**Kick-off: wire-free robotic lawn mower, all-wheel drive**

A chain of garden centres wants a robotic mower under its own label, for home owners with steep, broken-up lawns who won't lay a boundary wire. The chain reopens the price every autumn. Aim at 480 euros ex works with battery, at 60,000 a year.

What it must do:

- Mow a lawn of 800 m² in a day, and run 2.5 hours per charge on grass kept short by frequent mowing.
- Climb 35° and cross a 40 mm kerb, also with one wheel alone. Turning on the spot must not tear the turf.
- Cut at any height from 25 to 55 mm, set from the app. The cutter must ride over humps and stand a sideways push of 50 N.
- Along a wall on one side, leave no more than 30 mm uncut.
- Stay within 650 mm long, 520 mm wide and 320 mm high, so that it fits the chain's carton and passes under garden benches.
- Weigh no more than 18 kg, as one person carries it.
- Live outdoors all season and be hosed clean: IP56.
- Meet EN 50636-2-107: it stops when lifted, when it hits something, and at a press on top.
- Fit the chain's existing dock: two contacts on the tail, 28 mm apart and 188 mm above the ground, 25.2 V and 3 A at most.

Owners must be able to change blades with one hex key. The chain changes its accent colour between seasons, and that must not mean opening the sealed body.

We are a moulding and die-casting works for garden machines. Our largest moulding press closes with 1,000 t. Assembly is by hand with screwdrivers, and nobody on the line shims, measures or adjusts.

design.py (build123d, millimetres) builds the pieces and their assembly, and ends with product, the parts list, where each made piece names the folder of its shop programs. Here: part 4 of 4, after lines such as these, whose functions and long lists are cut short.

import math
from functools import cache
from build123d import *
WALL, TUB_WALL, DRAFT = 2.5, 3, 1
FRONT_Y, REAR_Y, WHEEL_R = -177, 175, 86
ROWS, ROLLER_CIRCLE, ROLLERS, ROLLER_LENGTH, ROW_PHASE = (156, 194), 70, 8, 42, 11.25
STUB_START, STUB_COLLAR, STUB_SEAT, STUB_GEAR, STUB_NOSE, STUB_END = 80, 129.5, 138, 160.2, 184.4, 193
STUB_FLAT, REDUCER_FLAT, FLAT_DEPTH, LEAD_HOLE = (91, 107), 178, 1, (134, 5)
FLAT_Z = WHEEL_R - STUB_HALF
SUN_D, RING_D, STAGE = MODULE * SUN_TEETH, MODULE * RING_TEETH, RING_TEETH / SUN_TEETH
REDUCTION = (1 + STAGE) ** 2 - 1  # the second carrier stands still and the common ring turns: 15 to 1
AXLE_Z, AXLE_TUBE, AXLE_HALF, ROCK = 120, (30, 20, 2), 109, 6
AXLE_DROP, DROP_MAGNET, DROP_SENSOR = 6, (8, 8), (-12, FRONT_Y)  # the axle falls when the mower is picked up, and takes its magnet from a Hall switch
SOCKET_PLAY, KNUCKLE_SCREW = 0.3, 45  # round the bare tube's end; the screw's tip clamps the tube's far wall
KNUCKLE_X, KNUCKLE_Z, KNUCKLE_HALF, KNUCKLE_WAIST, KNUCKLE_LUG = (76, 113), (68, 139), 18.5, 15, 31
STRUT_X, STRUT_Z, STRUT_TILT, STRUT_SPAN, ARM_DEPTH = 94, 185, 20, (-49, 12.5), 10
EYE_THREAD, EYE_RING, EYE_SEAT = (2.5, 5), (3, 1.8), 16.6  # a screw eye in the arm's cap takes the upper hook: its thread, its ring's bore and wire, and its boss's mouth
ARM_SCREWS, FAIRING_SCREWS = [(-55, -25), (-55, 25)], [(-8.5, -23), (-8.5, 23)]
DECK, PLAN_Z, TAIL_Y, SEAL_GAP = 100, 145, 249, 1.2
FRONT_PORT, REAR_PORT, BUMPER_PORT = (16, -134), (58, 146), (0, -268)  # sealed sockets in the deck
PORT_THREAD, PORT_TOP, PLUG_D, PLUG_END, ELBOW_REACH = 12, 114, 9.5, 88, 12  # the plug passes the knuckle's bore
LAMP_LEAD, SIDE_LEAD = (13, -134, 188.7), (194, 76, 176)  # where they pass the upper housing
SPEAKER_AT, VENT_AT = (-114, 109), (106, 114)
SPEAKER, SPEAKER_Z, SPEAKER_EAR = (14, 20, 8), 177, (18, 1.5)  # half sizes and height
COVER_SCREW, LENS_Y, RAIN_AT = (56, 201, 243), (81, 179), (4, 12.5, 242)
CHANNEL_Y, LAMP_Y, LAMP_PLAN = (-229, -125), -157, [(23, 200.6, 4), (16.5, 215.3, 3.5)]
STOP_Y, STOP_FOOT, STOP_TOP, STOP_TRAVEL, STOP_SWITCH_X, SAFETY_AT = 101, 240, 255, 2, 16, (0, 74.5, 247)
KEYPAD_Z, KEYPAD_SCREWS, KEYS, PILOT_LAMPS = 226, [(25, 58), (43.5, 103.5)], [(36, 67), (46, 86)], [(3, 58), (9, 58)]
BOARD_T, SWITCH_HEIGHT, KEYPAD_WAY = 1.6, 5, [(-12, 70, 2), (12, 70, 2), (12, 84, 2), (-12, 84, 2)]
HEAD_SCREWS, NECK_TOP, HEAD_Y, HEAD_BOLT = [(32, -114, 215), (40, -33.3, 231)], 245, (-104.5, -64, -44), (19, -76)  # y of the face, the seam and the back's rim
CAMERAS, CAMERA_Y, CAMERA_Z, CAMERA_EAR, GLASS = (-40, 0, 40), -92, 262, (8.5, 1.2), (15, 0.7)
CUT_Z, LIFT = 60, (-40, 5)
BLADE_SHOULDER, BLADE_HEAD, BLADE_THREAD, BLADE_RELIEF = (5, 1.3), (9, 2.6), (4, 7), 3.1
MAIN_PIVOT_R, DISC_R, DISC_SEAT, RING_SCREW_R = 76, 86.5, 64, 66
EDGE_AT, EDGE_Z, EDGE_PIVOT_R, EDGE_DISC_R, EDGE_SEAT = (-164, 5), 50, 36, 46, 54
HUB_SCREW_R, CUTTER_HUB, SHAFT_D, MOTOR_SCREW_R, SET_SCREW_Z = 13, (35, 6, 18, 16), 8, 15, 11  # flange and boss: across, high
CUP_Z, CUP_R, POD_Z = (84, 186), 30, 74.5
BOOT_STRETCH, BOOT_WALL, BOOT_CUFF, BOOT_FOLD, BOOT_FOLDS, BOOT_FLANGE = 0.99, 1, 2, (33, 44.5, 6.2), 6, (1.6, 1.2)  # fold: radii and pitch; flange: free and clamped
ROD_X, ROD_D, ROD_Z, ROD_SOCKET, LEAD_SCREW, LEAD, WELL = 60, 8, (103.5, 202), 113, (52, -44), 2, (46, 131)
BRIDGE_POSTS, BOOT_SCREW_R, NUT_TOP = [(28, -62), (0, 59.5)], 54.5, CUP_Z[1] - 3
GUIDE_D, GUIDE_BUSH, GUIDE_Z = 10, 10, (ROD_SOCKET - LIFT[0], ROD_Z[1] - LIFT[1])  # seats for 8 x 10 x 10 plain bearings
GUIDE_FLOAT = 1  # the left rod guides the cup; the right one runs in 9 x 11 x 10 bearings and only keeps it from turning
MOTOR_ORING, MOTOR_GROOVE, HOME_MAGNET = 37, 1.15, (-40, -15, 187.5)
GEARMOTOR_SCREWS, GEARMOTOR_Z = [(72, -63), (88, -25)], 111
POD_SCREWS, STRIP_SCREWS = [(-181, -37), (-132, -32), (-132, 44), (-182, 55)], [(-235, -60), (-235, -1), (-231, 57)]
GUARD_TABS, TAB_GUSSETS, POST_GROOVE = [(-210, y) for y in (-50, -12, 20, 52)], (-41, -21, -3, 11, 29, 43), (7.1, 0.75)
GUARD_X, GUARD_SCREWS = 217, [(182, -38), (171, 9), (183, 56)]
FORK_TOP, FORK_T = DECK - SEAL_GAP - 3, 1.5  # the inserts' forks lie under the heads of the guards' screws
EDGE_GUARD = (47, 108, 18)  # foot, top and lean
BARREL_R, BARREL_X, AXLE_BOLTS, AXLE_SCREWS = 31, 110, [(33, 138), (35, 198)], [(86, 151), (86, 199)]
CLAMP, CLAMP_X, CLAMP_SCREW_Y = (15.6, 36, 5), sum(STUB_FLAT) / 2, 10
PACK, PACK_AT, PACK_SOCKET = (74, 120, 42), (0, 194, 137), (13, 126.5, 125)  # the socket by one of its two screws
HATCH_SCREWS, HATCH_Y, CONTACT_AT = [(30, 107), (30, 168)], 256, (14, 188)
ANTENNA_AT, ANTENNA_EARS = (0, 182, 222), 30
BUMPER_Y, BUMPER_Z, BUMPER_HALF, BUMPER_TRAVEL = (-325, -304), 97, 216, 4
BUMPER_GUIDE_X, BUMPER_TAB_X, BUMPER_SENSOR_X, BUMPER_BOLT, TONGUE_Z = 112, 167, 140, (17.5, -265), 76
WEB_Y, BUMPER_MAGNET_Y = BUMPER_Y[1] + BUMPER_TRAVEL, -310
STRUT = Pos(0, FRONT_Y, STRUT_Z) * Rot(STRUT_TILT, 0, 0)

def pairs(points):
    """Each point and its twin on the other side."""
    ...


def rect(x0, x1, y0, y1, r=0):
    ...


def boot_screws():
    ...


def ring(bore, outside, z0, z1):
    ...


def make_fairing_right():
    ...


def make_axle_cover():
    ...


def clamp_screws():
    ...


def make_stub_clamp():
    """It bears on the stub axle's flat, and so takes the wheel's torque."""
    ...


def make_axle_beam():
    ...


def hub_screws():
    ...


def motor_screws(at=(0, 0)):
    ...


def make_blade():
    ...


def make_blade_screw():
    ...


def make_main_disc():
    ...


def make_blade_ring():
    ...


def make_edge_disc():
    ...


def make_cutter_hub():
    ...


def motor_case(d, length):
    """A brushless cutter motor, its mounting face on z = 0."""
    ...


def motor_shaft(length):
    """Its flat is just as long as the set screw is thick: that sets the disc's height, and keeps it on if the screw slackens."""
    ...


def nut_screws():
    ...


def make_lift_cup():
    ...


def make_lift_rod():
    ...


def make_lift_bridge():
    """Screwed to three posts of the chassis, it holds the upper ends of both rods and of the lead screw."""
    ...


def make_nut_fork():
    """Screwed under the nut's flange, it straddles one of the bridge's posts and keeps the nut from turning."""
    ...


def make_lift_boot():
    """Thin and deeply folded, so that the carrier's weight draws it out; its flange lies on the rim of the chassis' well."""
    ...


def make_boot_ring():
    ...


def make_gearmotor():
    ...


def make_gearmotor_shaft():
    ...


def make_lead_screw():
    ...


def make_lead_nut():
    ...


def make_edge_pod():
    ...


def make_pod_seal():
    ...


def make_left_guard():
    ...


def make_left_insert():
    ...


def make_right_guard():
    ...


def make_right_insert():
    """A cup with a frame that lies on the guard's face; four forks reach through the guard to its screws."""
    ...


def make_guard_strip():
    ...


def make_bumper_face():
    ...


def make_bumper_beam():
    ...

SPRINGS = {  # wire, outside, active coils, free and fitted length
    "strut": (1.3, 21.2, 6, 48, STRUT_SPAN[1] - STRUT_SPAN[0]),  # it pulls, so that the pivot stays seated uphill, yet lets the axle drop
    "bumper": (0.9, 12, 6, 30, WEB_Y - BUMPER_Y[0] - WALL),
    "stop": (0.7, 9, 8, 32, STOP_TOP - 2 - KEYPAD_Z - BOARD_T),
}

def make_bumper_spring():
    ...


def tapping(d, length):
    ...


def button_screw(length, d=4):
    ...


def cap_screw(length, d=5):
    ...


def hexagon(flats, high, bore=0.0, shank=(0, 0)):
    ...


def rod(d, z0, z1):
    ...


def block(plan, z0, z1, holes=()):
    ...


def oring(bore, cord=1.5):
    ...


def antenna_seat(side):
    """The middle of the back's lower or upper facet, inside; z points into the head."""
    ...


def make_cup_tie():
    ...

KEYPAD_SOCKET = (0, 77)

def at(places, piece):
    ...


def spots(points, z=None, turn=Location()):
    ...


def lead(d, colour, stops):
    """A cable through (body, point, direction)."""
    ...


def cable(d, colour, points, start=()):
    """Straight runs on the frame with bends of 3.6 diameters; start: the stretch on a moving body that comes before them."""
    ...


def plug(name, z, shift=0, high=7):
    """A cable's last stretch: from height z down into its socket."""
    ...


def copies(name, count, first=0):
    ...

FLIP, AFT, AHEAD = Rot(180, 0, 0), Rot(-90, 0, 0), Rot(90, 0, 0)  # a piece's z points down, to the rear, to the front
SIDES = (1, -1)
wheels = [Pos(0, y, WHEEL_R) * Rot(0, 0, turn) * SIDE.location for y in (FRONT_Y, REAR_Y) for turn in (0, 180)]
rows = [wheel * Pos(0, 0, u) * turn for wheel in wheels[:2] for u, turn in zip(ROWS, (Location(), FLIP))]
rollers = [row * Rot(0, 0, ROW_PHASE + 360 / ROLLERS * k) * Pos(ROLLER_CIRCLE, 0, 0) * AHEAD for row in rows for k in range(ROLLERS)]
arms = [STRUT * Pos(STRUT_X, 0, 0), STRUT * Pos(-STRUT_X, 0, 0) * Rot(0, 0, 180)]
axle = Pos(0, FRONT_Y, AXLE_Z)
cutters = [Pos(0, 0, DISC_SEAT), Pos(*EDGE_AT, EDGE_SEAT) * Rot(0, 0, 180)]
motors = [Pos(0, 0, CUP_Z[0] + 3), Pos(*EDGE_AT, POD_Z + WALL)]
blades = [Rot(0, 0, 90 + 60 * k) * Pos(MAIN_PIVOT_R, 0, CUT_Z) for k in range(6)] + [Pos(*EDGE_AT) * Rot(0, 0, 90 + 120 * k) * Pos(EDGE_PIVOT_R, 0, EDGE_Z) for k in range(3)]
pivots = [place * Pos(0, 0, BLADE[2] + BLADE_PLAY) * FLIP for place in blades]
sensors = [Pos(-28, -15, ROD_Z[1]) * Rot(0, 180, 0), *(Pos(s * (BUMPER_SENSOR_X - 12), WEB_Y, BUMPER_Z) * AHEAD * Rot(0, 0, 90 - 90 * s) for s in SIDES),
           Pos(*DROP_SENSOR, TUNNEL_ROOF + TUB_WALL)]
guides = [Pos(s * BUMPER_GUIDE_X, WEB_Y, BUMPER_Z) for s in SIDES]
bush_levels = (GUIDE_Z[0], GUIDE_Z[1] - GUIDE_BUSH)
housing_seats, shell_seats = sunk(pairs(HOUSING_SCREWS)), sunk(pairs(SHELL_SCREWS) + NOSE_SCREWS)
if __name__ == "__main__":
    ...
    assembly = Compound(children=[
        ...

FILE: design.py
        arms[1] * Rot(0, 0, 180) * make_fairing_right(),  # Fairing right-1
        *at([arm * p for arm in arms for p in spots(FAIRING_SCREWS, 3.2)], tapping(3.5, 12)),  # Fairing screw
        make_axle_beam(),  # Axle beam-1
        *at(spots(pairs([(CLAMP_X, REAR_Y)]), FLAT_Z - CLAMP[2]), make_stub_clamp()),  # Stub clamp
        *at(spots(clamp_screws(), FLAT_Z - CLAMP[2], FLIP), cap_screw(16)),  # Clamp screw
        make_axle_cover(),  # Axle cover-1

        *at(spots(pairs(AXLE_BOLTS), WHEEL_R - 4, FLIP), tapping(4.8, 32)),  # Axle bolt
        *at(spots(pairs(AXLE_SCREWS), WHEEL_R - 3, FLIP), cap_screw(10, 4)),  # Axle screw
        make_lift_cup(),  # Lift cup-1
        *at([Pos(ROD_X, 0, z) for z in bush_levels], ring(ROD_D + 0.06, GUIDE_D + 0.05, 0, GUIDE_BUSH)),  # Guide bush
        *at([Pos(-ROD_X, 0, z) for z in bush_levels], ring(ROD_D + GUIDE_FLOAT + 0.06, GUIDE_D + GUIDE_FLOAT + 0.05, 0, GUIDE_BUSH)),  # Floating bush
        make_lift_boot(),  # Lift boot-1
        make_cup_tie(),  # Cup tie-1
        make_boot_ring(),  # Boot ring-1
        *at(spots(boot_screws(), WELL[1] + BOOT_FLANGE[1] + 3), tapping(2.9, 9.5)),  # Boot screw
        *at(spots(pairs([(ROD_X, 0)]), ROD_Z[0]), make_lift_rod()),  # Lift rod
        *at(spots(pairs([(ROD_X, 0)]), ROD_Z[1] + 3), button_screw(10)),  # Rod screw
        make_lift_bridge(),  # Lift bridge-1
        *at(spots(pairs(BRIDGE_POSTS), ROD_Z[1] + 3), tapping(3.5, 12)),  # Bridge screw
        make_gearmotor(),  # Lift gearmotor-1
        Pos(*LEAD_SCREW) * make_gearmotor_shaft(),  # Gearmotor shaft-1
        Pos(*LEAD_SCREW) * make_lead_screw(),  # Lead screw-1
        make_lead_nut(),  # Lead nut-1
        make_nut_fork(),  # Nut fork-1
        *at(spots(GEARMOTOR_SCREWS, GEARMOTOR_Z + 2), tapping(2.9, 9.5)),  # Gearmotor screw
        *at(spots(nut_screws(), NUT_TOP), tapping(2.9, 9.5)),  # Nut screw
        *at(sensors, block(rect(-4, 17, -5, 5, 2), 0, 3, [((0, 0), 3.2)])),  # Hall sensor
        *at([p * Pos(0, 0, 3) for p in sensors], tapping(2.9, 9.5)),  # Sensor screw
        *at([Pos(s * BUMPER_SENSOR_X, BUMPER_MAGNET_Y, BUMPER_Z) * AHEAD for s in SIDES], rod(6, 0, 3)),  # Bumper magnet
        Pos(HOME_MAGNET) * ring(3.2, 10, 0, 3),  # Home magnet-1
        Pos(HOME_MAGNET) * Pos(0, 0, 3) * button_screw(8, 3),  # Magnet screw-1
        *at([m * Pos(0, 0, 0.75 - MOTOR_GROOVE) for m in motors], oring(MOTOR_ORING)),  # Motor O-ring
        motors[0] * motor_case(52, 62),  # Main motor-1
        motors[0] * motor_shaft(62),  # Main motor shaft-1
        motors[1] * motor_case(42, 48),  # Edge motor-1
        motors[1] * Rot(0, 0, 180) * motor_shaft(48),  # Edge motor shaft-1
        *at(spots(motor_screws(), CUP_Z[0], FLIP) + spots(motor_screws(EDGE_AT), POD_Z, FLIP), button_screw(10)),  # Motor screw
        *at([c * Pos(0, 0, WALL) for c in cutters], make_cutter_hub()),  # Cutter hub
        *at([c * Pos(0, FLAT_DEPTH - SHAFT_D / 2 - 5, WALL + SET_SCREW_Z) * AHEAD for c in cutters], rod(4, -5, 0)),  # Set screw
        *at([c * p for c in cutters for p in spots(hub_screws(), 0, FLIP)], button_screw(8)),  # Disc screw
        make_main_disc(),  # Main disc-1
        make_blade_ring(),  # Blade ring-1
        *at(spots(pairs([(RING_SCREW_R, 0)]), 58.7, FLIP), tapping(2.9, 9.5)),  # Ring screw
        Pos(*EDGE_AT) * make_edge_disc(),  # Edge disc-1
        *at(blades, make_blade()),  # Blade
        *at(pivots, make_blade_screw()),  # Blade screw
        *at(pivots, ring(4, 5, -6, 0)),  # Blade insert
        make_edge_pod(),  # Edge pod-1
        Pos(0, 0, DECK - SEAL_GAP) * make_pod_seal(),  # Pod seal-1
        *at(spots(POD_SCREWS, DECK - POST_GROOVE[1] + 0.5), oring(5, 1)),  # Post O-ring
        *at(spots(POD_SCREWS, DECK - 3, FLIP), tapping(4.2, 16)),  # Pod screw
        make_left_guard(),  # Left guard-1
        make_left_insert(),  # Left insert-1
        *at(spots(GUARD_SCREWS, FORK_TOP - FORK_T, FLIP), tapping(4.2, 16)),  # Guard screw
        make_right_guard(),  # Right guard-1
        make_right_insert(),  # Right insert-1
        make_guard_strip(),  # Guard strip-1
        *at(spots(GUARD_TABS, FORK_TOP - FORK_T, FLIP), tapping(3.5, 12)),  # Tab screw
        *at(spots(STRIP_SCREWS, EDGE_GUARD[0] - 2, FLIP), tapping(3.5, 12)),  # Strip screw
        make_bumper_beam(),  # Bumper beam-1
        make_bumper_face(),  # Bumper face-1
        *at([g * AHEAD for g in guides], make_bumper_spring()),  # Bumper spring
        *at([g * AFT * Pos(0, 0, WALL) for g in guides], ring(3.7, 11, 0, 0.8)),  # Bumper washer
        *at([g * AFT * Pos(0, 0, WALL + 0.8) for g in guides], tapping(3.5, 12)),  # Bumper screw
        *at(spots(pairs([BUMPER_BOLT]), TONGUE_Z - 3, FLIP), hexagon(10, 4, shank=(6, 16))),  # Bumper bolt
        *at(spots(pairs([BUMPER_BOLT]), TONGUE_Z + 4.2, Rot(0, 0, 90)), hexagon(10, 7, 6)),  # Bumper nut
    ])

    BLACK, DARK, GREY, WHITE, YELLOW = "#1e1f21 plastic", "#38393b plastic", "#8b8d90 plastic", "#f2f2f2 plastic", "#e0c000 plastic"
    RUBBER, NYLON, CAST = "#2e2f30 rubber", "PA6-GF30", "aluminium A380"
    made = {
        "Chassis": ("PC-ABS", DARK), "Housing seal": ("foam", RUBBER), "Upper housing": ("PC-ABS", DARK), "Main shell": ("ASA", WHITE),
        "Rear cover": ("ASA", "#66686b plastic"), "Nose cover": ("ASA", WHITE), "Lamp bezel": ("ASA", BLACK), "Nose tray": ("PC-ABS", DARK),
        "Side lens left": ("PC", "#d0140f plastic"), "Side lens right": ("PC", "#d0140f plastic"),  # translucent
        "Keypad panel": ("PC", GREY), "Stop key": ("PC", "#9c1515 plastic"),
        "Key": ("silicone", "#8b8d90 rubber"), "Stop boot": ("rubber EPDM", RUBBER), "Keypad seal": ("foam", RUBBER), "Head seal": ("foam", RUBBER), "Neck seal": ("foam", RUBBER),
        "Safety key": ("ASA", BLACK), "Stop spring": ("stainless steel 304", "steel"), "Keypad board": ("FR4", "green"), "Neck": (CAST, "#8b8d90 paint"),
        "Head housing": ("ASA", GREY), "Head window": ("PC", BLACK), "Head cap": ("ASA", WHITE), "Head back": ("ASA", GREY), "Back seal": ("foam", RUBBER), "Battery bay": ("PC-ABS", BLACK),
        "Main board": ("FR4", "green"), "Tail hatch": ("PC-ABS", DARK), "Hatch seal": ("foam", RUBBER), "Charge contact": ("brass C260", "nickel"),
        "Stub axle": ("stainless steel 303", "steel"), "Hub": (CAST, "#38393b paint"), "Hub lid": (CAST, "aluminium"), "Wheel cap": ("ASA", DARK), "Wheel ring": ("ASA", WHITE),
        "Omni carrier": (NYLON, DARK), "Omni clamp ring": (NYLON, DARK), "Roller": ("rubber EPDM", RUBBER), "Roller core": ("PA6", BLACK), "Rear rim": ("PP", BLACK),
        "Rear tyre": ("rubber EPDM", RUBBER), "Axle tube": ("mild steel S235", "#1e1f21 paint"), "Pivot bush": ("acetal (POM)", BLACK), "Gaiter": ("rubber EPDM", RUBBER),
        "Knuckle left": (CAST, "#46484a paint"), "Knuckle right": (CAST, "#46484a paint"), "Strut spring": ("spring steel", "#b01e28 paint"), "Spring arm": (NYLON, GREY),
        "Fairing left": ("PC", "smoke clear"), "Fairing right": ("PC", "smoke clear"), "Axle beam": (CAST, "#38393b paint"), "Axle cover": (NYLON, DARK),
        "Pivot cap": (NYLON, BLACK), "Pivot yoke": ("steel DC01", "zinc steel"), "Stub clamp": ("structural steel S355", "zinc steel"),
        "Nut fork": ("acetal (POM)", BLACK), "Boot ring": (NYLON, BLACK), "Collar top": (NYLON, DARK), "Collar cap": (NYLON, DARK),
        "Lift cup": (CAST, "aluminium"), "Lift boot": ("rubber EPDM", RUBBER), "Lift rod": ("stainless steel 303", "steel"), "Lift bridge": (NYLON, BLACK),
        "Cutter hub": ("aluminium 6061-T6", "aluminium"), "Main disc": (NYLON, DARK), "Blade ring": (NYLON, DARK), "Edge disc": (NYLON, DARK),
        "Blade": ("stainless steel 420", "steel"), "Blade screw": ("stainless steel 304", "steel"), "Edge pod": (NYLON, DARK), "Pod seal": ("foam", RUBBER),
        "Left guard": ("PC-ABS", DARK), "Left insert": ("ASA", YELLOW), "Right guard": ("PC-ABS", DARK), "Right insert": ("ASA", YELLOW), "Guard strip": ("PC-ABS", DARK),
        "Bumper beam": ("PC-ABS", DARK), "Bumper face": ("ASA", WHITE), "Bumper spring": ("stainless steel 304", "steel"),
    }
    standard = {
        "TAPPING 2.9x9.5": ["Receiver screw", "Board screw", "Row screw", "Gearmotor screw", "Nut screw", "Sensor screw", "Ring screw", "Socket screw", "Boot screw", "Lamp screw"],
        "TAPPING 2.2x6.5": ["Camera screw"], "TAPPING 2.2x9.5": ["Back screw"], "TAPPING 2.9x6.5": ["Speaker screw"], "TAPPING 2.9x16": ["Keypad screw"],
        "TAPPING 3.5x12": ["Housing screw", "Shell screw", "Cover screw", "Tray screw", "Bay screw", "Pivot screw", "Arm screw", "Fairing screw", "Bridge screw", "Strip screw", "Bumper screw", "Tab screw", "Collar screw"],
        "TAPPING 3.5x9.5": ["Hatch screw"], "TAPPING 3.5x38": ["Head screw"], "TAPPING 4.2x16": ["Neck screw", "Pod screw", "Guard screw"], "TAPPING 4.8x32": ["Axle bolt"],
        "ISO7380 M3x8": ["Magnet screw"], "ISO7380 M4x10": ["Rod screw", "Motor screw"], "ISO7380 M4x8": ["Disc screw"], "ISO4762 M4x10": ["Axle screw"], "ISO4762 M4x20": ["Cap screw"],
        "ISO4762 M5x16": ["Stub screw", "Clamp screw"], "ISO4026 M4x5": ["Set screw"], "ISO4017 M6x16": ["Bumper bolt"], "ISO7040 M6": ["Bumper nut"], "ISO10511 M4": ["Contact nut"],
        "ISO7089 M3": ["Keeper"], "ISO2338 4x55": ["Roller pin"], "ISO2338 10x60": ["Pivot pin"], "INSERT M4x6": ["Blade insert"],
        "BEARING 6001": ["Hub bearing inner", "Hub bearing outer"], "BEARING 6802": ["Rotor bearing inner", "Rotor bearing outer"],  # of the 2RS kind, behind the hub's lip seal
        "ORING 57.5x1.5": ["Lid O-ring"], "ORING 37x1.5": ["Motor O-ring"], "ORING 5x1": ["Post O-ring"], "FOOT 10x7": ["Buffer"], "FOOT 4x5": ["Switch pad"],
        "MAGNET 6x3": ["Bumper magnet", "Key magnet"], "MAGNET 8x8": ["Drop magnet"],
    }
    WHEEL_MOTOR, REDUCER = "frameless brushless outer-rotor motor 55 mm, 21.6 V 28 W 0.3 N m, with three Hall sensors", "two-stage planetary reducer 59.5 mm, 15:1, output on its knurled ring"
    MAIN_MOTOR, EDGE_MOTOR = "brushless motor 52 mm, 21.6 V 88 W 2800 rpm, sealed, with Hall sensors", "brushless motor 42 mm, 21.6 V 40 W 3500 rpm, sealed, with Hall sensors"
    LIFT_MOTOR, SPINDLE = "DC motor with worm gearbox, 24 V 4 W 90 rpm 0.15 N m, with Hall pulse counter", "lead screw Tr8x2 with flange nut"
    units = {  # what it is sold as, material, finish, grams
        "Stator": (WHEEL_MOTOR, "steel", "copper", 165), "Rotor": (WHEEL_MOTOR, "steel", "zinc steel", 110), "Reducer sun": (REDUCER, "steel", "steel", 8),
        "Reducer stage": (REDUCER, "steel", "steel", 55), "Reducer carrier": (REDUCER, "steel", "steel", 90), "Reducer ring": (REDUCER, "steel", "steel", 98),
        "Lip seal": ("shaft seal 12x28x5 NBR", "rubber NBR", RUBBER, 5), "Wave washer": ("bearing preload wave washer 12.2x17, 0.2 thick, 1.2 high when free", "spring steel", "blackened steel", 0.2),
        "Guide bush": ("polymer plain bearing 8x10x10", "acetal (POM)", GREY, 0.4), "Floating bush": ("polymer plain bearing 9x11x10", "acetal (POM)", GREY, 0.45),
        "Main motor": (MAIN_MOTOR, "steel", "zinc steel", 510), "Main motor shaft": (MAIN_MOTOR, "steel", "steel", 30),
        "Edge motor": (EDGE_MOTOR, "steel", "zinc steel", 270), "Edge motor shaft": (EDGE_MOTOR, "steel", "steel", 24),
        "Lift gearmotor": (LIFT_MOTOR, "steel", "zinc steel", 120), "Gearmotor shaft": (LIFT_MOTOR, "steel", "steel", 4),
        "Lead screw": (SPINDLE, "stainless steel", "steel", 28), "Lead nut": (SPINDLE, "brass", "brass", 12),
        "Battery": ("lithium-ion pack 21.6 V 6.1 Ah, 6S2P, with protection board and thermistor", "ABS", "#24508c plastic", 780),
        "Camera": ("camera module 2 MP with M10 lens, 3.3 V 0.4 W", "ABS", BLACK, 8), "Vision processor": ("vision processor module 10 TOPS with 4G, Wi-Fi and heat spreader, 5 V 4 W", "aluminium", "aluminium", 30),
        "Satellite receiver": ("RTK satellite receiver with patch antenna, 5 V 0.5 W", "ABS", BLACK, 55), "Speaker": ("waterproof speaker 28 x 40 with gasket and two ears, 8 ohm 2 W", "ABS", BLACK, 16),
        "Hall sensor": ("potted Hall switch 5 V, 30 mT", "ABS", BLACK, 2), "Lamp": ("LED lamp with reflector, 5 V 1 W", "PC", "chrome", 6),
        "Light strip left": ("self-adhesive red LED strip, left, 5 V 0.2 W", "PC", WHITE, 1), "Light strip right": ("self-adhesive red LED strip, right, 5 V 0.2 W", "PC", WHITE, 1),
        "Lead bush": ("nylon cable bush for a 5 mm hole", "PA6", BLACK, 0.05), "Neck bush": ("nylon cable bush for an 8 mm hole", "PA6", BLACK, 0.06),
        "Vent membrane": ("self-adhesive vent membrane 21 x 21, ePTFE on a polyester backing", "PET", WHITE, 0.1),
        "Sealing washer": ("sealing washer 3.4x7x1 EPDM", "rubber EPDM", RUBBER, 0.04), "Wide sealing washer": ("sealing washer 3.9x8x1 EPDM", "rubber EPDM", RUBBER, 0.05),
        "Small sealing washer": ("sealing washer 2.8x6x1 EPDM", "rubber EPDM", RUBBER, 0.03), "Cap bush": ("rubber sleeve 7.1x10.3x4.5", "rubber EPDM", RUBBER, 0.2),
        "Deck socket": ("sealed 8-pole panel socket M12x1, 4 A, with flange seal and lead", "PA6", BLACK, 5), "Socket nut": ("panel nut M12x1", "brass", "nickel", 2),
        "Straight plug": ("sealed keyed 8-pole push-pull plug, 4 A, moulded on its lead", "PA6", BLACK, 3), "Elbow plug": ("sealed keyed 8-pole push-pull elbow plug, 4 A, moulded on its lead", "PA6", BLACK, 4),
        "Mobile antenna": ("self-adhesive 4G foil antenna 56 x 10 with micro coaxial lead", "PET", BLACK, 0.6), "Wi-Fi antenna": ("self-adhesive Wi-Fi foil antenna 21 x 10 with micro coaxial lead", "PET", BLACK, 0.3),
        "Lead seal": ("cable seal for a 6 mm bore and a 4.5 mm lead", "silicone", RUBBER, 0.15), "Lamp lead seal": ("cable seal for a 5 mm hole and a 2 mm lead", "silicone", RUBBER, 0.14),
        "Wire seal": ("wire seal for a 2.5 mm hole and a 1 mm lead", "silicone", RUBBER, 0.03), "Light pipe": ("press-fit light pipe 15.5 long, for a 2.4 mm hole", "PC", "clear", 0.08),
        "Cover glass": ("camera cover glass 15 x 0.7, anti-reflective", "glass", "clear", 0.3), "Home magnet": ("neodymium ring magnet 10x3.2x3", "steel", "nickel", 1.6),
        "Battery socket": ("blind-mate battery socket, two blades for 30 A and two thermistor contacts", "PA6", BLACK, 4), "Bumper washer": ("large washer DIN 9021 3.7x11x0.8", "stainless steel 304", "steel", 0.5),
        "Knuckle screw": ("socket cap screw M5x45, threaded to the head", "stainless steel 304", "steel", 7), "Spring eye": ("screw eye 2.5x5, ring 3 inside", "stainless steel 304", "steel", 0.5),
        "Rain electrode": ("grooved pin ISO 8740 3x10", "stainless steel 304", "steel", 0.55), "Head spacer": ("nylon spacer 4.2x8x15", "PA6", BLACK, 0.6),
        "Cup tie": ("cable tie 4.8 x 250, as boot clamp", "PA6", BLACK, 1.4),
    }
    pieces = {name: {"folder": name.lower().replace(" ", "_"), "material": material, "finish": finish} for name, (material, finish) in made.items()}
    pieces |= {name: {"bought": size} for size, names in standard.items() for name in names}
    pieces |= {name: {"bought": sold, "material": material, "finish": finish, "grams": grams} for name, (sold, material, finish, grams) in units.items()}
    for name in (n for size, names in standard.items() for n in names if size.startswith(("TAPPING", "ISO")) and n != "Keeper"):
        pieces[name]["material"] = "stainless steel 304"
    pieces["Row screw"]["finish"] = "blackened steel"
    pieces["Deck socket"]["threads"] = [{"male": True, "d": PORT_THREAD, "pitch": 1, "from": [0, 0, -1], "to": [0, 0, -6.5]}]
    pieces["Knuckle screw"]["threads"] = [{"male": True, "d": 5, "pitch": 0.8, "from": [0, 0, -1.6], "to": [0, 0, -KNUCKLE_SCREW]}]
    pieces["Spring eye"]["threads"] = [{"male": True, "d": EYE_THREAD[0], "pitch": -1, "from": [0, 0, 0], "to": [0, 0, EYE_THREAD[1]]}]
    pieces["Socket nut"]["threads"] = [{"male": False, "d": PORT_THREAD, "pitch": 1, "from": [0, 0, 0], "to": [0, 0, 3]}]
    for name in ("Main motor", "Edge motor"):
        pieces[name]["threads"] = [{"male": False, "d": 4, "pitch": 0.7, "from": [x, y, 0], "to": [x, y, 8]} for x, y in motor_screws()]
    pieces["Blade screw"]["threads"] = [{"male": True, "d": 4, "pitch": 0.7, "from": [0, 0, -0.9], "to": [0, 0, -BLADE_THREAD[1]]}]
    pieces["Charge contact"]["threads"] = [{"male": True, "d": 4, "pitch": 0.7, "from": [0, 0, -1], "to": [0, 0, -10]}]

    X, Y, Z = Vector(1, 0, 0), Vector(0, 1, 0), Vector(0, 0, 1)
    corners = ["front left", "front right", "rear left", "rear right"]
    way = lambda place: Plane(place).z_dir
    nth = lambda k, *names: [f"{name}-{k + 1}" for name in names]
    put = lambda names, out=None, travel=60: {"put": [names] if isinstance(names, str) else names} | ({"from": list(out), "travel": travel} if out else {})
    group = lambda name, *steps: {"group": name, "steps": list(steps)}
    hinge = lambda name, on, place, **more: {"name": name, "type": "hinge", "on": on, "moves": name, "at": list(place.position), "axis": list(way(place)), **more}
    slide = lambda name, at, axis, span, **more: {"name": name, "type": "slide", "on": "frame", "moves": name, "at": list(at), "axis": list(axis), "range": list(span), **more}

    bodies = {
        "frame": ["Chassis-1"],
        "axle drop": ["Pivot pin-1", "Pivot yoke-1"],
        "front axle": [*nth(0, "Axle tube", "Drop magnet", "Knuckle left", "Knuckle right"), *copies("Hub bearing inner", 4), *copies("Collar screw", 4),
                       *(c for n in ("Pivot bush", "Gaiter", "Collar top", "Collar cap", "Knuckle screw", "Stub screw", "Stub axle", "Lead bush", "Lead seal", "Stator", "Rotor bearing inner", "Reducer carrier", "Wave washer") for c in copies(n, 2))],
        "lift": ["Lead nut-1", "Nut fork-1", *copies("Nut screw", 2)],
        "carrier": [*nth(0, "Lift cup", "Main motor", "Motor O-ring", "Home magnet", "Magnet screw", "Cup tie"), *copies("Motor screw", 4), *copies("Guide bush", 2), *copies("Floating bush", 2)],
        "lead screw": ["Lead screw-1", "Gearmotor shaft-1"],
        "main disc": [*nth(0, "Main disc", "Blade ring", "Main motor shaft", "Cutter hub", "Set screw"), *copies("Disc screw", 3), *copies("Ring screw", 2), *copies("Blade screw", 6), *copies("Blade insert", 6)],
        "edge disc": ["Edge disc-1", "Edge motor shaft-1", *nth(1, "Cutter hub", "Set screw"), *copies("Disc screw", 3, 3), *copies("Blade screw", 3, 6), *copies("Blade insert", 3, 6)],
        "bumper": ["Bumper face-1", *copies("Bumper washer", 2), *copies("Bumper screw", 2), *copies("Bumper magnet", 2)],
        "stop key": ["Stop key-1", "Safety key-1", "Key magnet-1", "Keeper-1", *copies("Switch pad", 2)],
    }
    joints = [
        slide("axle drop", axle.position, Z, (-AXLE_DROP, 0), lifted=True, holds_by="load"), hinge("front axle", "axle drop", axle * AFT, range=[-ROCK, ROCK]),
        slide("lift", (*LEAD_SCREW, NUT_TOP), Z, LIFT), hinge("lead screw", "frame", Pos(*LEAD_SCREW, GEARMOTOR_Z)),
        slide("carrier", (0, 0, CUP_Z[1]), Z, (0, LIFT[1] - LIFT[0]), on="lift", after={"lift": LIFT[0]}, holds_by="load"),
        hinge("main disc", "carrier", motors[0]), hinge("edge disc", "frame", motors[1]),
        slide("bumper", (0, WEB_Y, BUMPER_Z), Y, (0, BUMPER_TRAVEL)), slide("stop key", (0, STOP_Y, STOP_TOP), -Z, (0, STOP_TRAVEL)),
    ]
    joins = [
        # Self-adhesive: the window, on a die-cut sealing tape, and seals, foils, LED strips and rubber pads
        ["Head window-1", "Head housing-1", "glue"], ["Vent membrane-1", "Chassis-1", "glue"], ["Hatch seal-1", "Chassis-1", "glue"], ["Neck seal-1", "Neck-1", "glue"],
        *([c, "Upper housing-1", "glue"] for c in ("Light strip left-1", "Light strip right-1", "Keypad seal-1", "Head seal-1")), *([c, "Chassis-1", "glue"] for c in copies("Buffer", 2)),
        *([c, "Head back-1", "glue"] for c in ("Mobile antenna-1", "Wi-Fi antenna-1")), *([c, "Stop key-1", "glue"] for c in copies("Switch pad", 2)),
        # Magnets are bonded
        ["Key magnet-1", "Safety key-1", "glue"], ["Keeper-1", "Stop key-1", "glue"], ["Key magnet-1", "Keeper-1", "magnet"], ["Drop magnet-1", "Axle tube-1", "glue"],
        *([c, "Bumper face-1", "glue"] for c in copies("Bumper magnet", 2)),
        ["Stop boot-1", "Keypad panel-1", "glue"],  # rubber adhesive, as stretch alone would not seal its straight sides
        ["Lead screw-1", "Gearmotor shaft-1", "glue"],  # retaining compound; the flat carries the torque
        *([f"Collar {half}-{k + 1}", f"Knuckle {side}-1", "clamp"] for half in ("top", "cap") for k, side in enumerate(("left", "right"))),
        ["Neck bush-1", "Neck-1", "press"], ["Pivot pin-1", "Pivot yoke-1", "press"],
        *([c, "Keypad panel-1", "press"] for c in copies("Light pipe", 4)), *([c, "Head housing-1", "press"] for c in copies("Cap bush", 2)),
        *([c, "Upper housing-1", "press"] for c in ["Lamp lead seal-1", *copies("Wire seal", 2), *copies("Rain electrode", 2)]),
        *([c, f"Deck socket-{k + 1}", "press"] for k, c in enumerate(copies("Straight plug", 2) + copies("Elbow plug", 3))), *([c, "Lift cup-1", "press"] for c in copies("Guide bush", 2) + copies("Floating bush", 2)),
        *([c, "Axle tube-1", "press"] for c in copies("Gaiter", 2)),  # rubber, stretched on
        *([c, "Main disc-1" if k < 6 else "Edge disc-1", "press"] for k, c in enumerate(copies("Blade insert", 9))),  # knurled, and sunk in hot
    ]
    couples = [{"follows": "lead screw", "drive": "lift", "ratio": -360 / LEAD, "between": ["Lead screw-1", "Lead nut-1"], "unit": True}]
    drives = [
        {"joint": "lift", "by": ["Lift gearmotor-1", "Gearmotor shaft-1"], "rated": 100, "peak": 200, "speed": 2.7, "brake": True},
        {"joint": "main disc", "by": ["Main motor-1", "Main motor shaft-1"], "rated": 0.3, "peak": 0.45, "speed": 2800 * 6},
        {"joint": "edge disc", "by": ["Edge motor-1", "Edge motor shaft-1"], "rated": 0.11, "peak": 0.2, "speed": 3500 * 6},
    ]
    order = []
    for k, (corner, place) in enumerate(zip(corners, wheels)):
        name, out, mount = f"{corner} wheel", way(place), "front axle" if k < 2 else "frame"
        stub, hub, lid, seal, lid_seal, stator, rotor, inner, outer, cap, trim = nth(
            k, "Stub axle", "Hub", "Hub lid", "Lip seal", "Lid O-ring", "Stator", "Rotor", "Rotor bearing inner", "Rotor bearing outer", "Wheel cap", "Wheel ring")
        sun, stage, carrier, gear = nth(k, "Reducer sun", "Reducer stage", "Reducer carrier", "Reducer ring")
        near, far = (nth(2 * k + j, "Hub bearing inner", "Hub bearing outer") for j in (0, 1))
        bodies[name] = [hub, lid, seal, lid_seal, gear, cap, trim, near[1], far[1], *copies("Cap screw", 6, 6 * k)]
        bodies[f"{corner} rotor"], bodies[f"{corner} stage"] = [rotor, outer, sun], [stage]
        middle = place * Pos(0, 0, sum(ROWS) / 2)
        joints += [hinge(n, mount, middle, axis=list(X)) for n in (name, f"{corner} rotor", f"{corner} stage")]
        # The pressed inner rings are drawn at the stub axle's size, which is ground to k5
        joins += [[*pair, "press"] for pair in ((near[1], hub), (far[1], lid), (near[0], stub), (seal, hub), (stator, stub), (inner, stub), (outer, rotor), (sun, rotor), (gear, hub))]
        joins += [[trim, cap, "snap"], [f"Lead bush-{k + 1}", stub, "press"], [f"Lead seal-{k + 1}", stub, "press"]]
        couples += [{"follows": f"{corner} {n}", "drive": name, "ratio": -ratio, "between": [c, gear], "unit": True} for n, ratio, c in (("rotor", REDUCTION, sun), ("stage", STAGE, stage))]
        drives.append({"joint": name, "by": [stator, rotor], "rated": 4, "peak": 6, "speed": 360})  # 0.3 and 0.45 N m at the motor, less a tenth in the gears
        order.append(group(f"{corner} stub", put(stub), put(f"Lead bush-{k + 1}", way(place * AHEAD), 10), put(f"Lead seal-{k + 1}", -out, 12)))
        order.append(group(f"{corner} lid", put(lid), put(far, -out, 12), put(lid_seal, -out, 8)))
        order.append(group(f"{corner} rotor", put(rotor), put([inner, outer], -out, 25), put(sun, out, 12)))
        rim_steps = []
        if k < 2:
            for row in (2 * k, 2 * k + 1):
                places = range(ROLLERS * row, ROLLERS * (row + 1))
                for j in places:
                    roller, core, pin = nth(j, "Roller", "Roller core", "Roller pin")
                    bodies[f"roller {j + 1}"] = [roller, core]
                    bodies[name].append(pin)
                    joints.append(hinge(f"roller {j + 1}", name, rollers[j]))
                    joins.append([roller, core, "overmould"])
                    order.append(group(f"roller {j + 1}", put(core), put(roller, way(rollers[j])), put(pin, way(rollers[j]))))
                half, clamp, back = *nth(row, "Omni carrier", "Omni clamp ring"), -way(rows[row])
                bodies[name] += [half, clamp, *copies("Row screw", 4, 4 * row)]
                order.append(group(f"row {row + 1}", put(half), *(put(f"@roller {j + 1}", back, 30) for j in places), put(clamp, back, 30), put(copies("Row screw", 4, 4 * row), back, 20)))
                rim_steps.append(put(f"@row {row + 1}", out, 80))
        else:
            wheel, tyre = nth(k - 2, "Rear rim", "Rear tyre")
            bodies[name] += [wheel, tyre]
            rim_steps = [put(wheel, out, 80), put(tyre, out, 100)]
        order.append(group(name, put(hub), put(near, out, 80), put(f"@{corner} stub", out, 125), put(stator, out), put(f"@{corner} rotor", out), put([stage, carrier, gear], out, 40),
                           put(f"Wave washer-{k + 1}", out, 12), put(f"@{corner} lid", out, 15), put(seal, -out, 45), *rim_steps, put(cap, out, 30), put(copies("Cap screw", 6, 6 * k), out, 40), put(trim, out, 10)))
    for k, place in enumerate(blades):
        bodies[f"blade {k + 1}"] = [f"Blade-{k + 1}"]
        joints.append(hinge(f"blade {k + 1}", "main disc" if k < 6 else "edge disc", place))

    strut = way(STRUT)
    order += [
        group("carrier", put("Lift cup-1"), put(nth(0, "Guide bush", "Floating bush"), -Z, 15), put(nth(1, "Guide bush", "Floating bush"), Z, 15), put("Motor O-ring-1", Z, 130), put(["Main motor-1", "Main motor shaft-1"], Z, 130),
              put(copies("Motor screw", 4), -Z, 40), put("Home magnet-1", Z, 10), put("Magnet screw-1", Z, 15)),
        group("nut", put("Nut fork-1"), put("Lead nut-1", Z, 15), put(copies("Nut screw", 2), Z, 15)),
        group("bridge", put("Lift bridge-1"), put("Hall sensor-1", -Z, 10), put("Sensor screw-1", -Z, 15)),
        group("safety key", put("Safety key-1"), put("Key magnet-1", -Z, 5)),
        group("keypad", put("Keypad panel-1"), put(copies("Light pipe", 4), -Z, 20), put(copies("Key", 4), -Z, 20), put("Stop key-1", -Z, 35), put("Keeper-1", Z, 15), put("@safety key", Z, 15),
              put(copies("Switch pad", 2), -Z, 15), put("Stop boot-1", -Z, 20), put("Stop spring-1", -Z, 35), put("Keypad board-1", -Z, 10)),
        group("nose", put("Nose cover-1"), put("Lamp-1", -Z, 40), put("Lamp bezel-1", -Y, 30), put(copies("Lamp screw", 2), -Z, 30)),
        group("back", put("Head back-1"), put("Mobile antenna-1", -Y, 30), put("Wi-Fi antenna-1", -Y, 30)),
        group("neck", put("Neck-1"), put(["Neck seal-1", "Neck bush-1"], Z, 10)),
        group("head", put("Head housing-1"), put(copies("Cover glass", 3), -Y, 10), put("Head window-1", -Y, 10), put(copies("Camera", 3), Y, 45), put(copies("Camera screw", 6), Y, 40),
              put(copies("Head spacer", 2), Y, 25), put(copies("Cap bush", 2), Z, 10), put("Head cap-1", Z, 30),
              put("@neck", -Z, 10), put("Vision processor-1", -Z, 45), put(copies("Head screw", 2), -Z, 70), put("Back seal-1", Y, 35), put("@back", Y, 35), put(copies("Back screw", 4), Y, 35)),
        group("top", put("Upper housing-1"), put(copies("Rain electrode", 2), Z, 15), put(["Lamp lead seal-1", *copies("Wire seal", 2)], Z, 30), put("Light strip left-1", X, 20), put("Light strip right-1", -X, 20),
              put(["Side lens left-1", "Side lens right-1"], Z, 80), put(["Keypad seal-1", "Head seal-1"], Z, 40), put("@keypad", Z, 40), put(copies("Small sealing washer", 4), -Z, 30),
              put(copies("Keypad screw", 4), -Z, 30), put("Main shell-1", Z, 120), put(copies("Sealing washer", 4), -Z, 30), put(copies("Shell screw", 4), -Z, 30),
              put("Rear cover-1", Z), put(copies("Cover screw", 2), Z, 20), put("Satellite receiver-1", -Z, 40), put(copies("Receiver screw", 2), -Z, 30),
              put(copies("Spring arm", 2), strut), put(copies("Spring eye", 2), -strut, 55), put(copies("Wide sealing washer", 4), -strut, 20), put(copies("Arm screw", 4), -strut, 20), put(["Fairing left-1", "Fairing right-1"], Z + strut * 100, 80), put(copies("Fairing screw", 4), strut, 20),
              put("@nose", Z, 80), put(copies("Sealing washer", 3, 4), -Z, 45), put(copies("Shell screw", 3, 4), -Z, 45), put("@head", Z, 40), put(copies("Neck screw", 4), Z, 90)),
        group("axle", put("Axle tube-1"), put("Drop magnet-1", Z, 10), put("Pivot bush-1", Y, 10), put("Pivot bush-2", -Y, 10), put("Pivot yoke-1", -Z, 40), put("Pivot pin-1", Y, 70),
              *(step for k, side in enumerate(("left", "right")) for step in (put(f"Gaiter-{k + 1}", way(wheels[k])), put(f"Knuckle {side}-1", way(wheels[k])), put(f"Collar top-{k + 1}", way(wheels[k]), 15),
                                                                             put(f"@{corners[k]} wheel", way(wheels[k])))),
              put(copies("Knuckle screw", 2), Y, 50), put(copies("Stub screw", 2), -Z, 30), put(copies("Collar cap", 2), -Z, 30), put(copies("Collar screw", 4), -Z, 30)),
        group("bumper face", put("Bumper face-1"), put(copies("Bumper magnet", 2), Y, 20), put(copies("Bumper spring", 2), Y, 35)),
        group("bumper", put("Bumper beam-1"), put(copies("Hall sensor", 2, 1), -Y, 15), put(copies("Sensor screw", 2, 1), -Y, 20), put("@bumper face", -Y, 30),
              put(copies("Bumper washer", 2), Y, 30), put(copies("Bumper screw", 2), Y, 40), put(copies("Bumper nut", 2), Z, 30)),
        group("tray", put("Nose tray-1"), put("@bumper", -Y, 70), put(copies("Bumper bolt", 2), -Z, 25)),
        group("main disc", put("Main disc-1"), put(copies("Blade insert", 6), -Z, 10), put(copies("Blade", 6), -Z, 10), put(copies("Blade screw", 6), -Z, 15), put("Blade ring-1", -Z, 15), put(copies("Ring screw", 2), -Z, 20)),
        group("edge disc", put("Edge disc-1"), put(copies("Blade insert", 3, 6), -Z, 10), put(copies("Blade", 3, 6), -Z, 10), put(copies("Blade screw", 3, 6), -Z, 15)),
        group("right guard", put("Right guard-1"), put("Right insert-1", -X)),
        group("pod", put("Edge pod-1"), put("Motor O-ring-2", Z), put(["Edge motor-1", "Edge motor shaft-1"], Z), put(copies("Motor screw", 4, 4), -Z, 35), put("Cutter hub-2", -Z, 25), put("Set screw-2", Y, 15),
              put(["Pod seal-1", *copies("Post O-ring", 4)], Z, 40)),
        # With the body open, every lead inside is plugged on the main board
        put("Chassis-1"), put(copies("Deck socket", 5), Z, 140), put(copies("Socket nut", 5), -Z, 20), put(["Speaker-1", "Vent membrane-1"], Z), put(copies("Speaker screw", 2), Z), put(copies("Buffer", 2), -Z),
        put("Hall sensor-4", Z, 30), put("Sensor screw-4", Z, 30), put("Lift boot-1", Z, 130), put("Boot ring-1", Z, 90), put(copies("Boot screw", 4), Z, 90),
        put(copies("Lift rod", 2), Z), put(["Lift gearmotor-1", "Gearmotor shaft-1"], Z, 100), put("Lead screw-1", Z, 20), put(copies("Gearmotor screw", 2), Z, 100),
        put("@nut", Z, 45), put("@carrier", Z, 150), put("@bridge", Z, 20), put(copies("Bridge screw", 3) + copies("Rod screw", 2), Z, 20), put("Cup tie-1") | {"in_place": "tied"},
        put("@pod", -Z, 90), put(copies("Pod screw", 4), -Z),

        put("Battery socket-1", Z, 110), put(copies("Socket screw", 2), Z, 110), put("Battery bay-1", Z, 120), put(copies("Bay screw", 4), Z, 100), put("Main board-1", Z), put(copies("Board screw", 6), Z),
        put(copies("Wide sealing washer", 2, 4), Y, 20), put(copies("Charge contact", 2), Y, 20), put(copies("Contact nut", 2), -Y, 15),
        put("Housing seal-1", Z, 110), put("@top", Z, 130), put(copies("Sealing washer", len(housing_seats), len(shell_seats)), -Z, 130), put(copies("Housing screw", len(housing_seats)), -Z, 130),
        # The springs are hung in their eyes, and hooked to the knuckles once the axle is in. Wheels and bumper plug into the deck from outside
        put(copies("Strut spring", 2), -strut, 50), put("@axle", -Z, 130), put(copies("Pivot cap", 2), -Z, 30), put(copies("Pivot screw", 4), -Z, 30),
        put([*copies("Straight plug", 2), "Elbow plug-3"], -Z, 20), put("@tray", -Z, 90), put(copies("Tray screw", 6), -Z),
        put("Axle beam-1", -Z), put("@rear left wheel", -Z, 120), put("@rear right wheel", -Z, 120), put(copies("Stub clamp", 2), -Z, 30), put(copies("Clamp screw", 4), -Z, 30),
        put(copies("Elbow plug", 2), -Z, 30), put("Axle cover-1", -Z), put(copies("Axle screw", 4) + copies("Axle bolt", 4), -Z, 70),
        put("Cutter hub-1", -Z, 30), put("Set screw-1", -Y, 15), put("@main disc", -Z), put(copies("Disc screw", 3), -Z, 20),
        put("@right guard", -X), put(copies("Tab screw", 4), -Z, 70), put("@edge disc", -Z, 30), put(copies("Disc screw", 3, 3), -Z, 20), put("Guard strip-1", -Z, 20), put(copies("Strip screw", 3), -Z, 20),
        put("Left guard-1", X, 70), put("Left insert-1", X), put(copies("Guard screw", 3), -Z),
        put("Battery-1", Y, 140), put("Hatch seal-1", Y, 15), put("Tail hatch-1", Y, 20), put(copies("Hatch screw", 4), Y, 20),
    ]
    ends = lambda place, length, first, second: {"from": [first, list(place.position)], "to": [second, list(place.position + way(place) * length)]}

    # Rails, all on the main board
    #   Battery, 21.6 V: blind-mate socket, 2 x 2.5 mm2, XT30, 25 A fuse, 2 milliohm shunt with an INA226. All drivers at their limits take 20 A; the controller eases off above 15 A.
    #   Drives, 21.6 V, 20 A: from the battery rail through a 20 A relay.
    #   Logic, 21.6 V, 0.6 A: through a P-FET that the power key turns on and the controller holds, or from the dock. Switched off, the mower draws microamperes.
    #   5 V, 1.7 A: TPS5430 from the logic rail, for head, receiver, lamps, speaker, relay and Hall switches.
    #   3.3 V, 0.3 A: AMS1117 from 5 V, for controller, inertial unit, keypad and the motors' Hall sensors.
    #   Charge, 3 A: the dock's charger gives 25.2 V at most, through the two contacts, a diode and a P-FET. The controller ends the charge at 4.15 V a cell,
    #   and refuses it while the pack's thermistor is outside 0 to 45 C.
    # Drives
    #   Four wheel motors (limited to 2.4 A), main cutter (5.9 A) and edge cutter (3.5 A): an MCT8316 each (8 A), one 8-core lead with phases and Hall lines, Micro-Fit 2 x 4.
    #   A wheel's lead is pushed through its stub axle and soldered to the stator; its plug goes into a sealed socket in the deck. Two Hall lines of each wheel
    #   also reach the controller, which so knows the way it turns and holds it on a slope.
    #   Lift gearmotor (0.5 A) and its pulse counter: DRV8871, one 5-core lead, JST XH. Its worm and lead screw hold the height; the other motors brake electrically.
    # Stop: the safety key's Hall switch feeds two normally closed switches under the stop key, each on its own core of the keypad's lead and pulled low on the main board.
    #   The stop key, a missing safety key, a broken core or a loose plug drops the relay and, through gates, brakes all six drivers and blocks the lift's bridge, past the controller.
    #   The controller does the same after a stop, a tilt or a lift, until the start key is pressed. It senses a lift by the Hall switch over the front axle: 42 mT on the lawn, 13 mT dropped.
    # Inputs and lamps, each on a JST PH: lift's home switch, axle's drop switch, two bumper switches (by a deck socket), thermistor, rain electrodes, keypad (I2C), receiver (serial),
    #   speaker (PAM8302). Front and side lamps (low-side FETs) are on a JST XH. The head has 5 V and a serial line on a Micro-Fit 2 x 2, and a micro coaxial lead to each camera and antenna.
    # Leads inside the body are drawn to their sockets and studs, without their plugs and ring lugs
    cables = [
        cable(5, "black", [(*EDGE_AT, POD_Z + WALL + 48), (*EDGE_AT, 156), (-60, 44, 206), *plug("edge cutter", 206, high=10)]),
        cable(5, "black", plug("main cutter", 198, high=10), [("carrier", (16, 14, CUP_Z[0] + 65), Z), ("carrier", (16, 14, CUP_Z[1] + 12), Z)]),
        cable(3.5, "black", [(95, LEAD_SCREW[1], GEARMOTOR_Z + 16.5), (95, LEAD_SCREW[1], 165), (70, 30, 208), *plug("lift", 204)]),
        cable(2, "grey", [(-45, -15, ROD_Z[1] - 1.5), (-76, -15, ROD_Z[1] - 1.5), (-70, 34, 194), (-26, 64, 194), *plug("home", 194)]),
        cable(2, "grey", [(5, FRONT_Y, 146.5), (14, FRONT_Y, 146.5), (14, -155, 147), (76, -70, 147), (76, 40, 147), (58, 52, 188), *plug("drop", 188)]),
        cable(3, "grey", [(*BUMPER_PORT, PORT_TOP), (*BUMPER_PORT, 124), (0, -205, 152), (0, -150, 152), (-75, -62, 152), (-75, 40, 152), (-49, 52, 196), *plug("bumper", 196)]),
        cable(2, "grey", [(0, PACK_AT[1] - PACK[1] / 2 - 9, 133.5), (0, 115, 133.5), (-76, 115, 133.5), (-76, 115, 189), (-30, 132, 189), *plug("thermistor", 189)]),
        cable(2, "grey", [(*SPEAKER_AT, SPEAKER_Z + SPEAKER[2]), (*SPEAKER_AT, 196), (-80, 84, 214), *plug("speaker", 196)]),
        cable(3.5, "grey", [(*KEYPAD_SOCKET, KEYPAD_Z - 5.7), (*KEYPAD_SOCKET, 202), *plug("keypad", 202)]),
        cable(4, "black", [(10, -76, NECK_TOP - 11), (10, -76, 213.5), (20, -36, 214), (26, 40, 215), *plug("head", 211, high=10)]),
        cable(2.5, "black", [(12, ANTENNA_AT[1], ANTENNA_AT[2] - 2), (12, ANTENNA_AT[1], 200), *plug("antenna", 198)]),
        cable(2, "grey", [(6.5, LAMP_Y + 6, 210.5), (7.5, LAMP_LEAD[1], 210.5), (*LAMP_LEAD[:2], 196), (*LAMP_LEAD[:2], 170), (76, -66, 152), (76, 40, 152), (64, 50, 192), (30, 120, 196), *plug("lights", 196, -2)]),
        *(cable(1.2, "black", [(x, CAMERA_Y + 4, CAMERA_Z), (x, -82.5, CAMERA_Z), (x / 20, -82.5, CAMERA_Z), (x / 20, -76, 254), (x / 20, -76, NECK_TOP - 3)]) for x in CAMERAS if x),
        cable(1.2, "black", [(0, CAMERA_Y + 4, CAMERA_Z), (0, -74, CAMERA_Z), (0, -74, NECK_TOP - 3)]),
        *(cable(1.2, "grey", [*((antenna_seat(side) * Pos(3 * side, 0, rise)).position for rise in (0.4, 8)), (1.7 * side, -74.4, CAMERA_Z), (1.7 * side, -74.4, NECK_TOP - 3)]) for side in (1, -1)),
    ]
    for s, side, colour in ((1, "left", "red"), (-1, "right", "black")):
        own = lambda *points: [(s * x, y, z) for x, y, z in points]
        (front_x, front_y), (rear_x, rear_y) = FRONT_PORT, REAR_PORT
        tail, loop = rear_x - ELBOW_REACH, (REAR_Y - rear_y) / 2
        axis = [("front axle", (s * u, FRONT_Y, WHEEL_R), X * -s) for u in (STUB_COLLAR, KNUCKLE_X[0])]
        cables += [
            cable(4.5, "black", own((front_x, front_y - 20, 71.8), (front_x, front_y, 71.8), (front_x, front_y, PLUG_END + 1)), axis),
            cable(4.5, "black", [*own((*FRONT_PORT, PORT_TOP), (*FRONT_PORT, 140), (84, -70, 140), (84, 40, 140), (74, 60, 204)), *plug(f"front {side}", 204, high=10)]),
            lead(4.5, "black", [("frame", (s * x, y, WHEEL_R), on) for x, y, on in ((STUB_COLLAR, REAR_Y, X * -s), (tail, REAR_Y, X * -s), (tail - loop, REAR_Y - loop, -Y), (tail, rear_y, X * s))]),
            cable(4.5, "black", [*own((*REAR_PORT, PORT_TOP), (*REAR_PORT, 130), (56, 179, 155), (56, 179, 204)), *plug(f"rear {side}", 204, high=10)]),
            cable(3.6, colour, [(4 * s, PACK_AT[1] - PACK[1] / 2 - 9, 130), (4 * s, 109 - 2 * s, 130), (-76, 109 - 2 * s, 130), (-76, 109 - 2 * s, 195), (-10 + 2.5 * s, 128 - 3 * s, 196),
                                *plug("battery", 197, 2.5 * s, 11)]),
            cable(2.2, colour, [*own((CONTACT_AT[0], TAIL_Y - 8.5, CONTACT_AT[1]), (CONTACT_AT[0], 230, CONTACT_AT[1])), (2 * s - 20, 210, 196), *plug("charge", 196, 2 * s, 10)]),
            cable(1.4, colour, [*own((*RAIN_AT[:2], RAIN_AT[2] - 8), (*RAIN_AT[:2], 222)), (-35 + s, 45, 216), *plug("rain", 211, s)]),
            cable(2, "grey", own((135, WEB_Y - 1.5, BUMPER_Z + 5), (135, WEB_Y - 1.5, 110), (34, WEB_Y - 1.5, 110), (14, WEB_Y - 9, 99), (2, WEB_Y - 9, BUMPER_Z), (2, WEB_Y + 8, 96), (17, -264, 92), (17, -238, 90),
                                 (1, -238, WHEEL_R), (1, BUMPER_PORT[1] + ELBOW_REACH, WHEEL_R))),
            cable(1, "grey", [*own((191, LENS_Y[0] + 0.8, 181.2), (*SIDE_LEAD[:2], 181.2), (*SIDE_LEAD[:2], 167.5), (172, 100, 184), (110, 122, 210)), (17 + 10 * s, 142, 206), *plug("lights", 200, 2 + s)]),
        ]
    # Inside each hub the lead's jacket ends, and phases and Hall lines leave through the stub axle's cross hole
    for k, place in enumerate(wheels):
        for x, colour in ((0.8, "red"), (-0.8, "grey")):
            cores = cable(1.2, colour, [(place * Pos(x, -r, u)).position for r, u in ((0, STUB_COLLAR - 1), (0, LEAD_HOLE[0]), (16, LEAD_HOLE[0]), (16, STUB_SEAT + 0.5))])
            cables.append(cores | {"through": [["front axle" if k < 2 else "frame", *stop[1:]] for stop in cores["through"]]})

    product = {
        "name": "All-wheel-drive robotic lawn mower",
        "yearly": 60000,
        "pieces": pieces,
        "bodies": bodies,
        "joins": joins,
        "joints": joints,
        "couples": couples,
        "drives": drives,
        "stops": [
            {"joint": "front axle", "at": -ROCK, "between": ["Axle tube-1", "Buffer-1"]}, {"joint": "front axle", "at": ROCK, "between": ["Axle tube-1", "Buffer-2"]},
            {"joint": "axle drop", "at": -AXLE_DROP, "between": ["Pivot pin-1", "Pivot cap-1"]}, {"joint": "axle drop", "at": 0, "between": ["Pivot pin-1", "Chassis-1"]},
            {"joint": "lift", "at": LIFT[0], "between": ["Lead nut-1", "Lift gearmotor-1"]}, {"joint": "lift", "at": LIFT[1], "between": ["Lift cup-1", "Lift bridge-1"]},
            {"joint": "carrier", "at": 0, "between": ["Lift cup-1", "Lead nut-1"]}, {"joint": "carrier", "at": LIFT[1] - LIFT[0], "between": ["Lift cup-1", "Lift bridge-1"]},
            {"joint": "bumper", "at": 0, "between": ["Bumper washer-1", "Bumper beam-1"]}, {"joint": "bumper", "at": BUMPER_TRAVEL, "between": ["Bumper face-1", "Bumper beam-1"]},
            {"joint": "stop key", "at": 0, "between": ["Stop key-1", "Keypad panel-1"]}, {"joint": "stop key", "at": STOP_TRAVEL, "between": ["Stop key-1", "Keypad board-1"]},
        ],
        "springs": [
            *({"copy": f"Strut spring-{k + 1}", **ends(arm * Pos(0, 0, STRUT_SPAN[0]), SPRINGS["strut"][4], "front axle", "frame")} for k, arm in enumerate(arms)),
            *({"copy": f"Bumper spring-{k + 1}", **ends(guide * AHEAD, SPRINGS["bumper"][4], "frame", "bumper")} for k, guide in enumerate(guides)),
            {"copy": "Stop spring-1", **ends(Pos(0, STOP_Y, KEYPAD_Z + BOARD_T), SPRINGS["stop"][4], "frame", "stop key")},
        ],
        "bends": [["Stop boot-1", "Stop key-1"], *([c, "Keypad board-1"] for c in copies("Switch pad", 2))],
        "slings": [["Lift boot-1", "frame", "carrier"]],  # a rubber bellows, which folds and never comes taut
        "rolls": {"along": [0, -1, 0], "wheels": [*([f"{corners[k]} wheel", *copies("Roller", 2 * ROLLERS, 2 * ROLLERS * k)] for k in (0, 1)), ["rear left wheel", "Rear tyre-1"], ["rear right wheel", "Rear tyre-2"]]},
        "tools": [{"on": "Main disc-1", "at": [0, 0, CUT_Z], "payload_kg": 0}],
        "cables": cables,
        "order": order,
        "show": [
            {"move": {"lift": -30, "main disc": 720, "edge disc": 900}, "seconds": 1.2},
            {"move": {"roll": 500, "main disc": 2880, "edge disc": 3600}, "seconds": 2.6, "steady": True},
            {"move": {"bumper": BUMPER_TRAVEL, "main disc": 3240, "edge disc": 4050}, "seconds": 0.5},
            {"move": {"roll": 250, "bumper": 0, "lift": 0, "main disc": 3960, "edge disc": 4950}, "seconds": 1.5},
            {"move": {"stop key": STOP_TRAVEL}, "seconds": 0.3},
        ],
        "spec": {"size": [468, 588, 290], "grams": 16000, "volts": 21.6, "ip": 56, "run_hours": 2.5},
    }
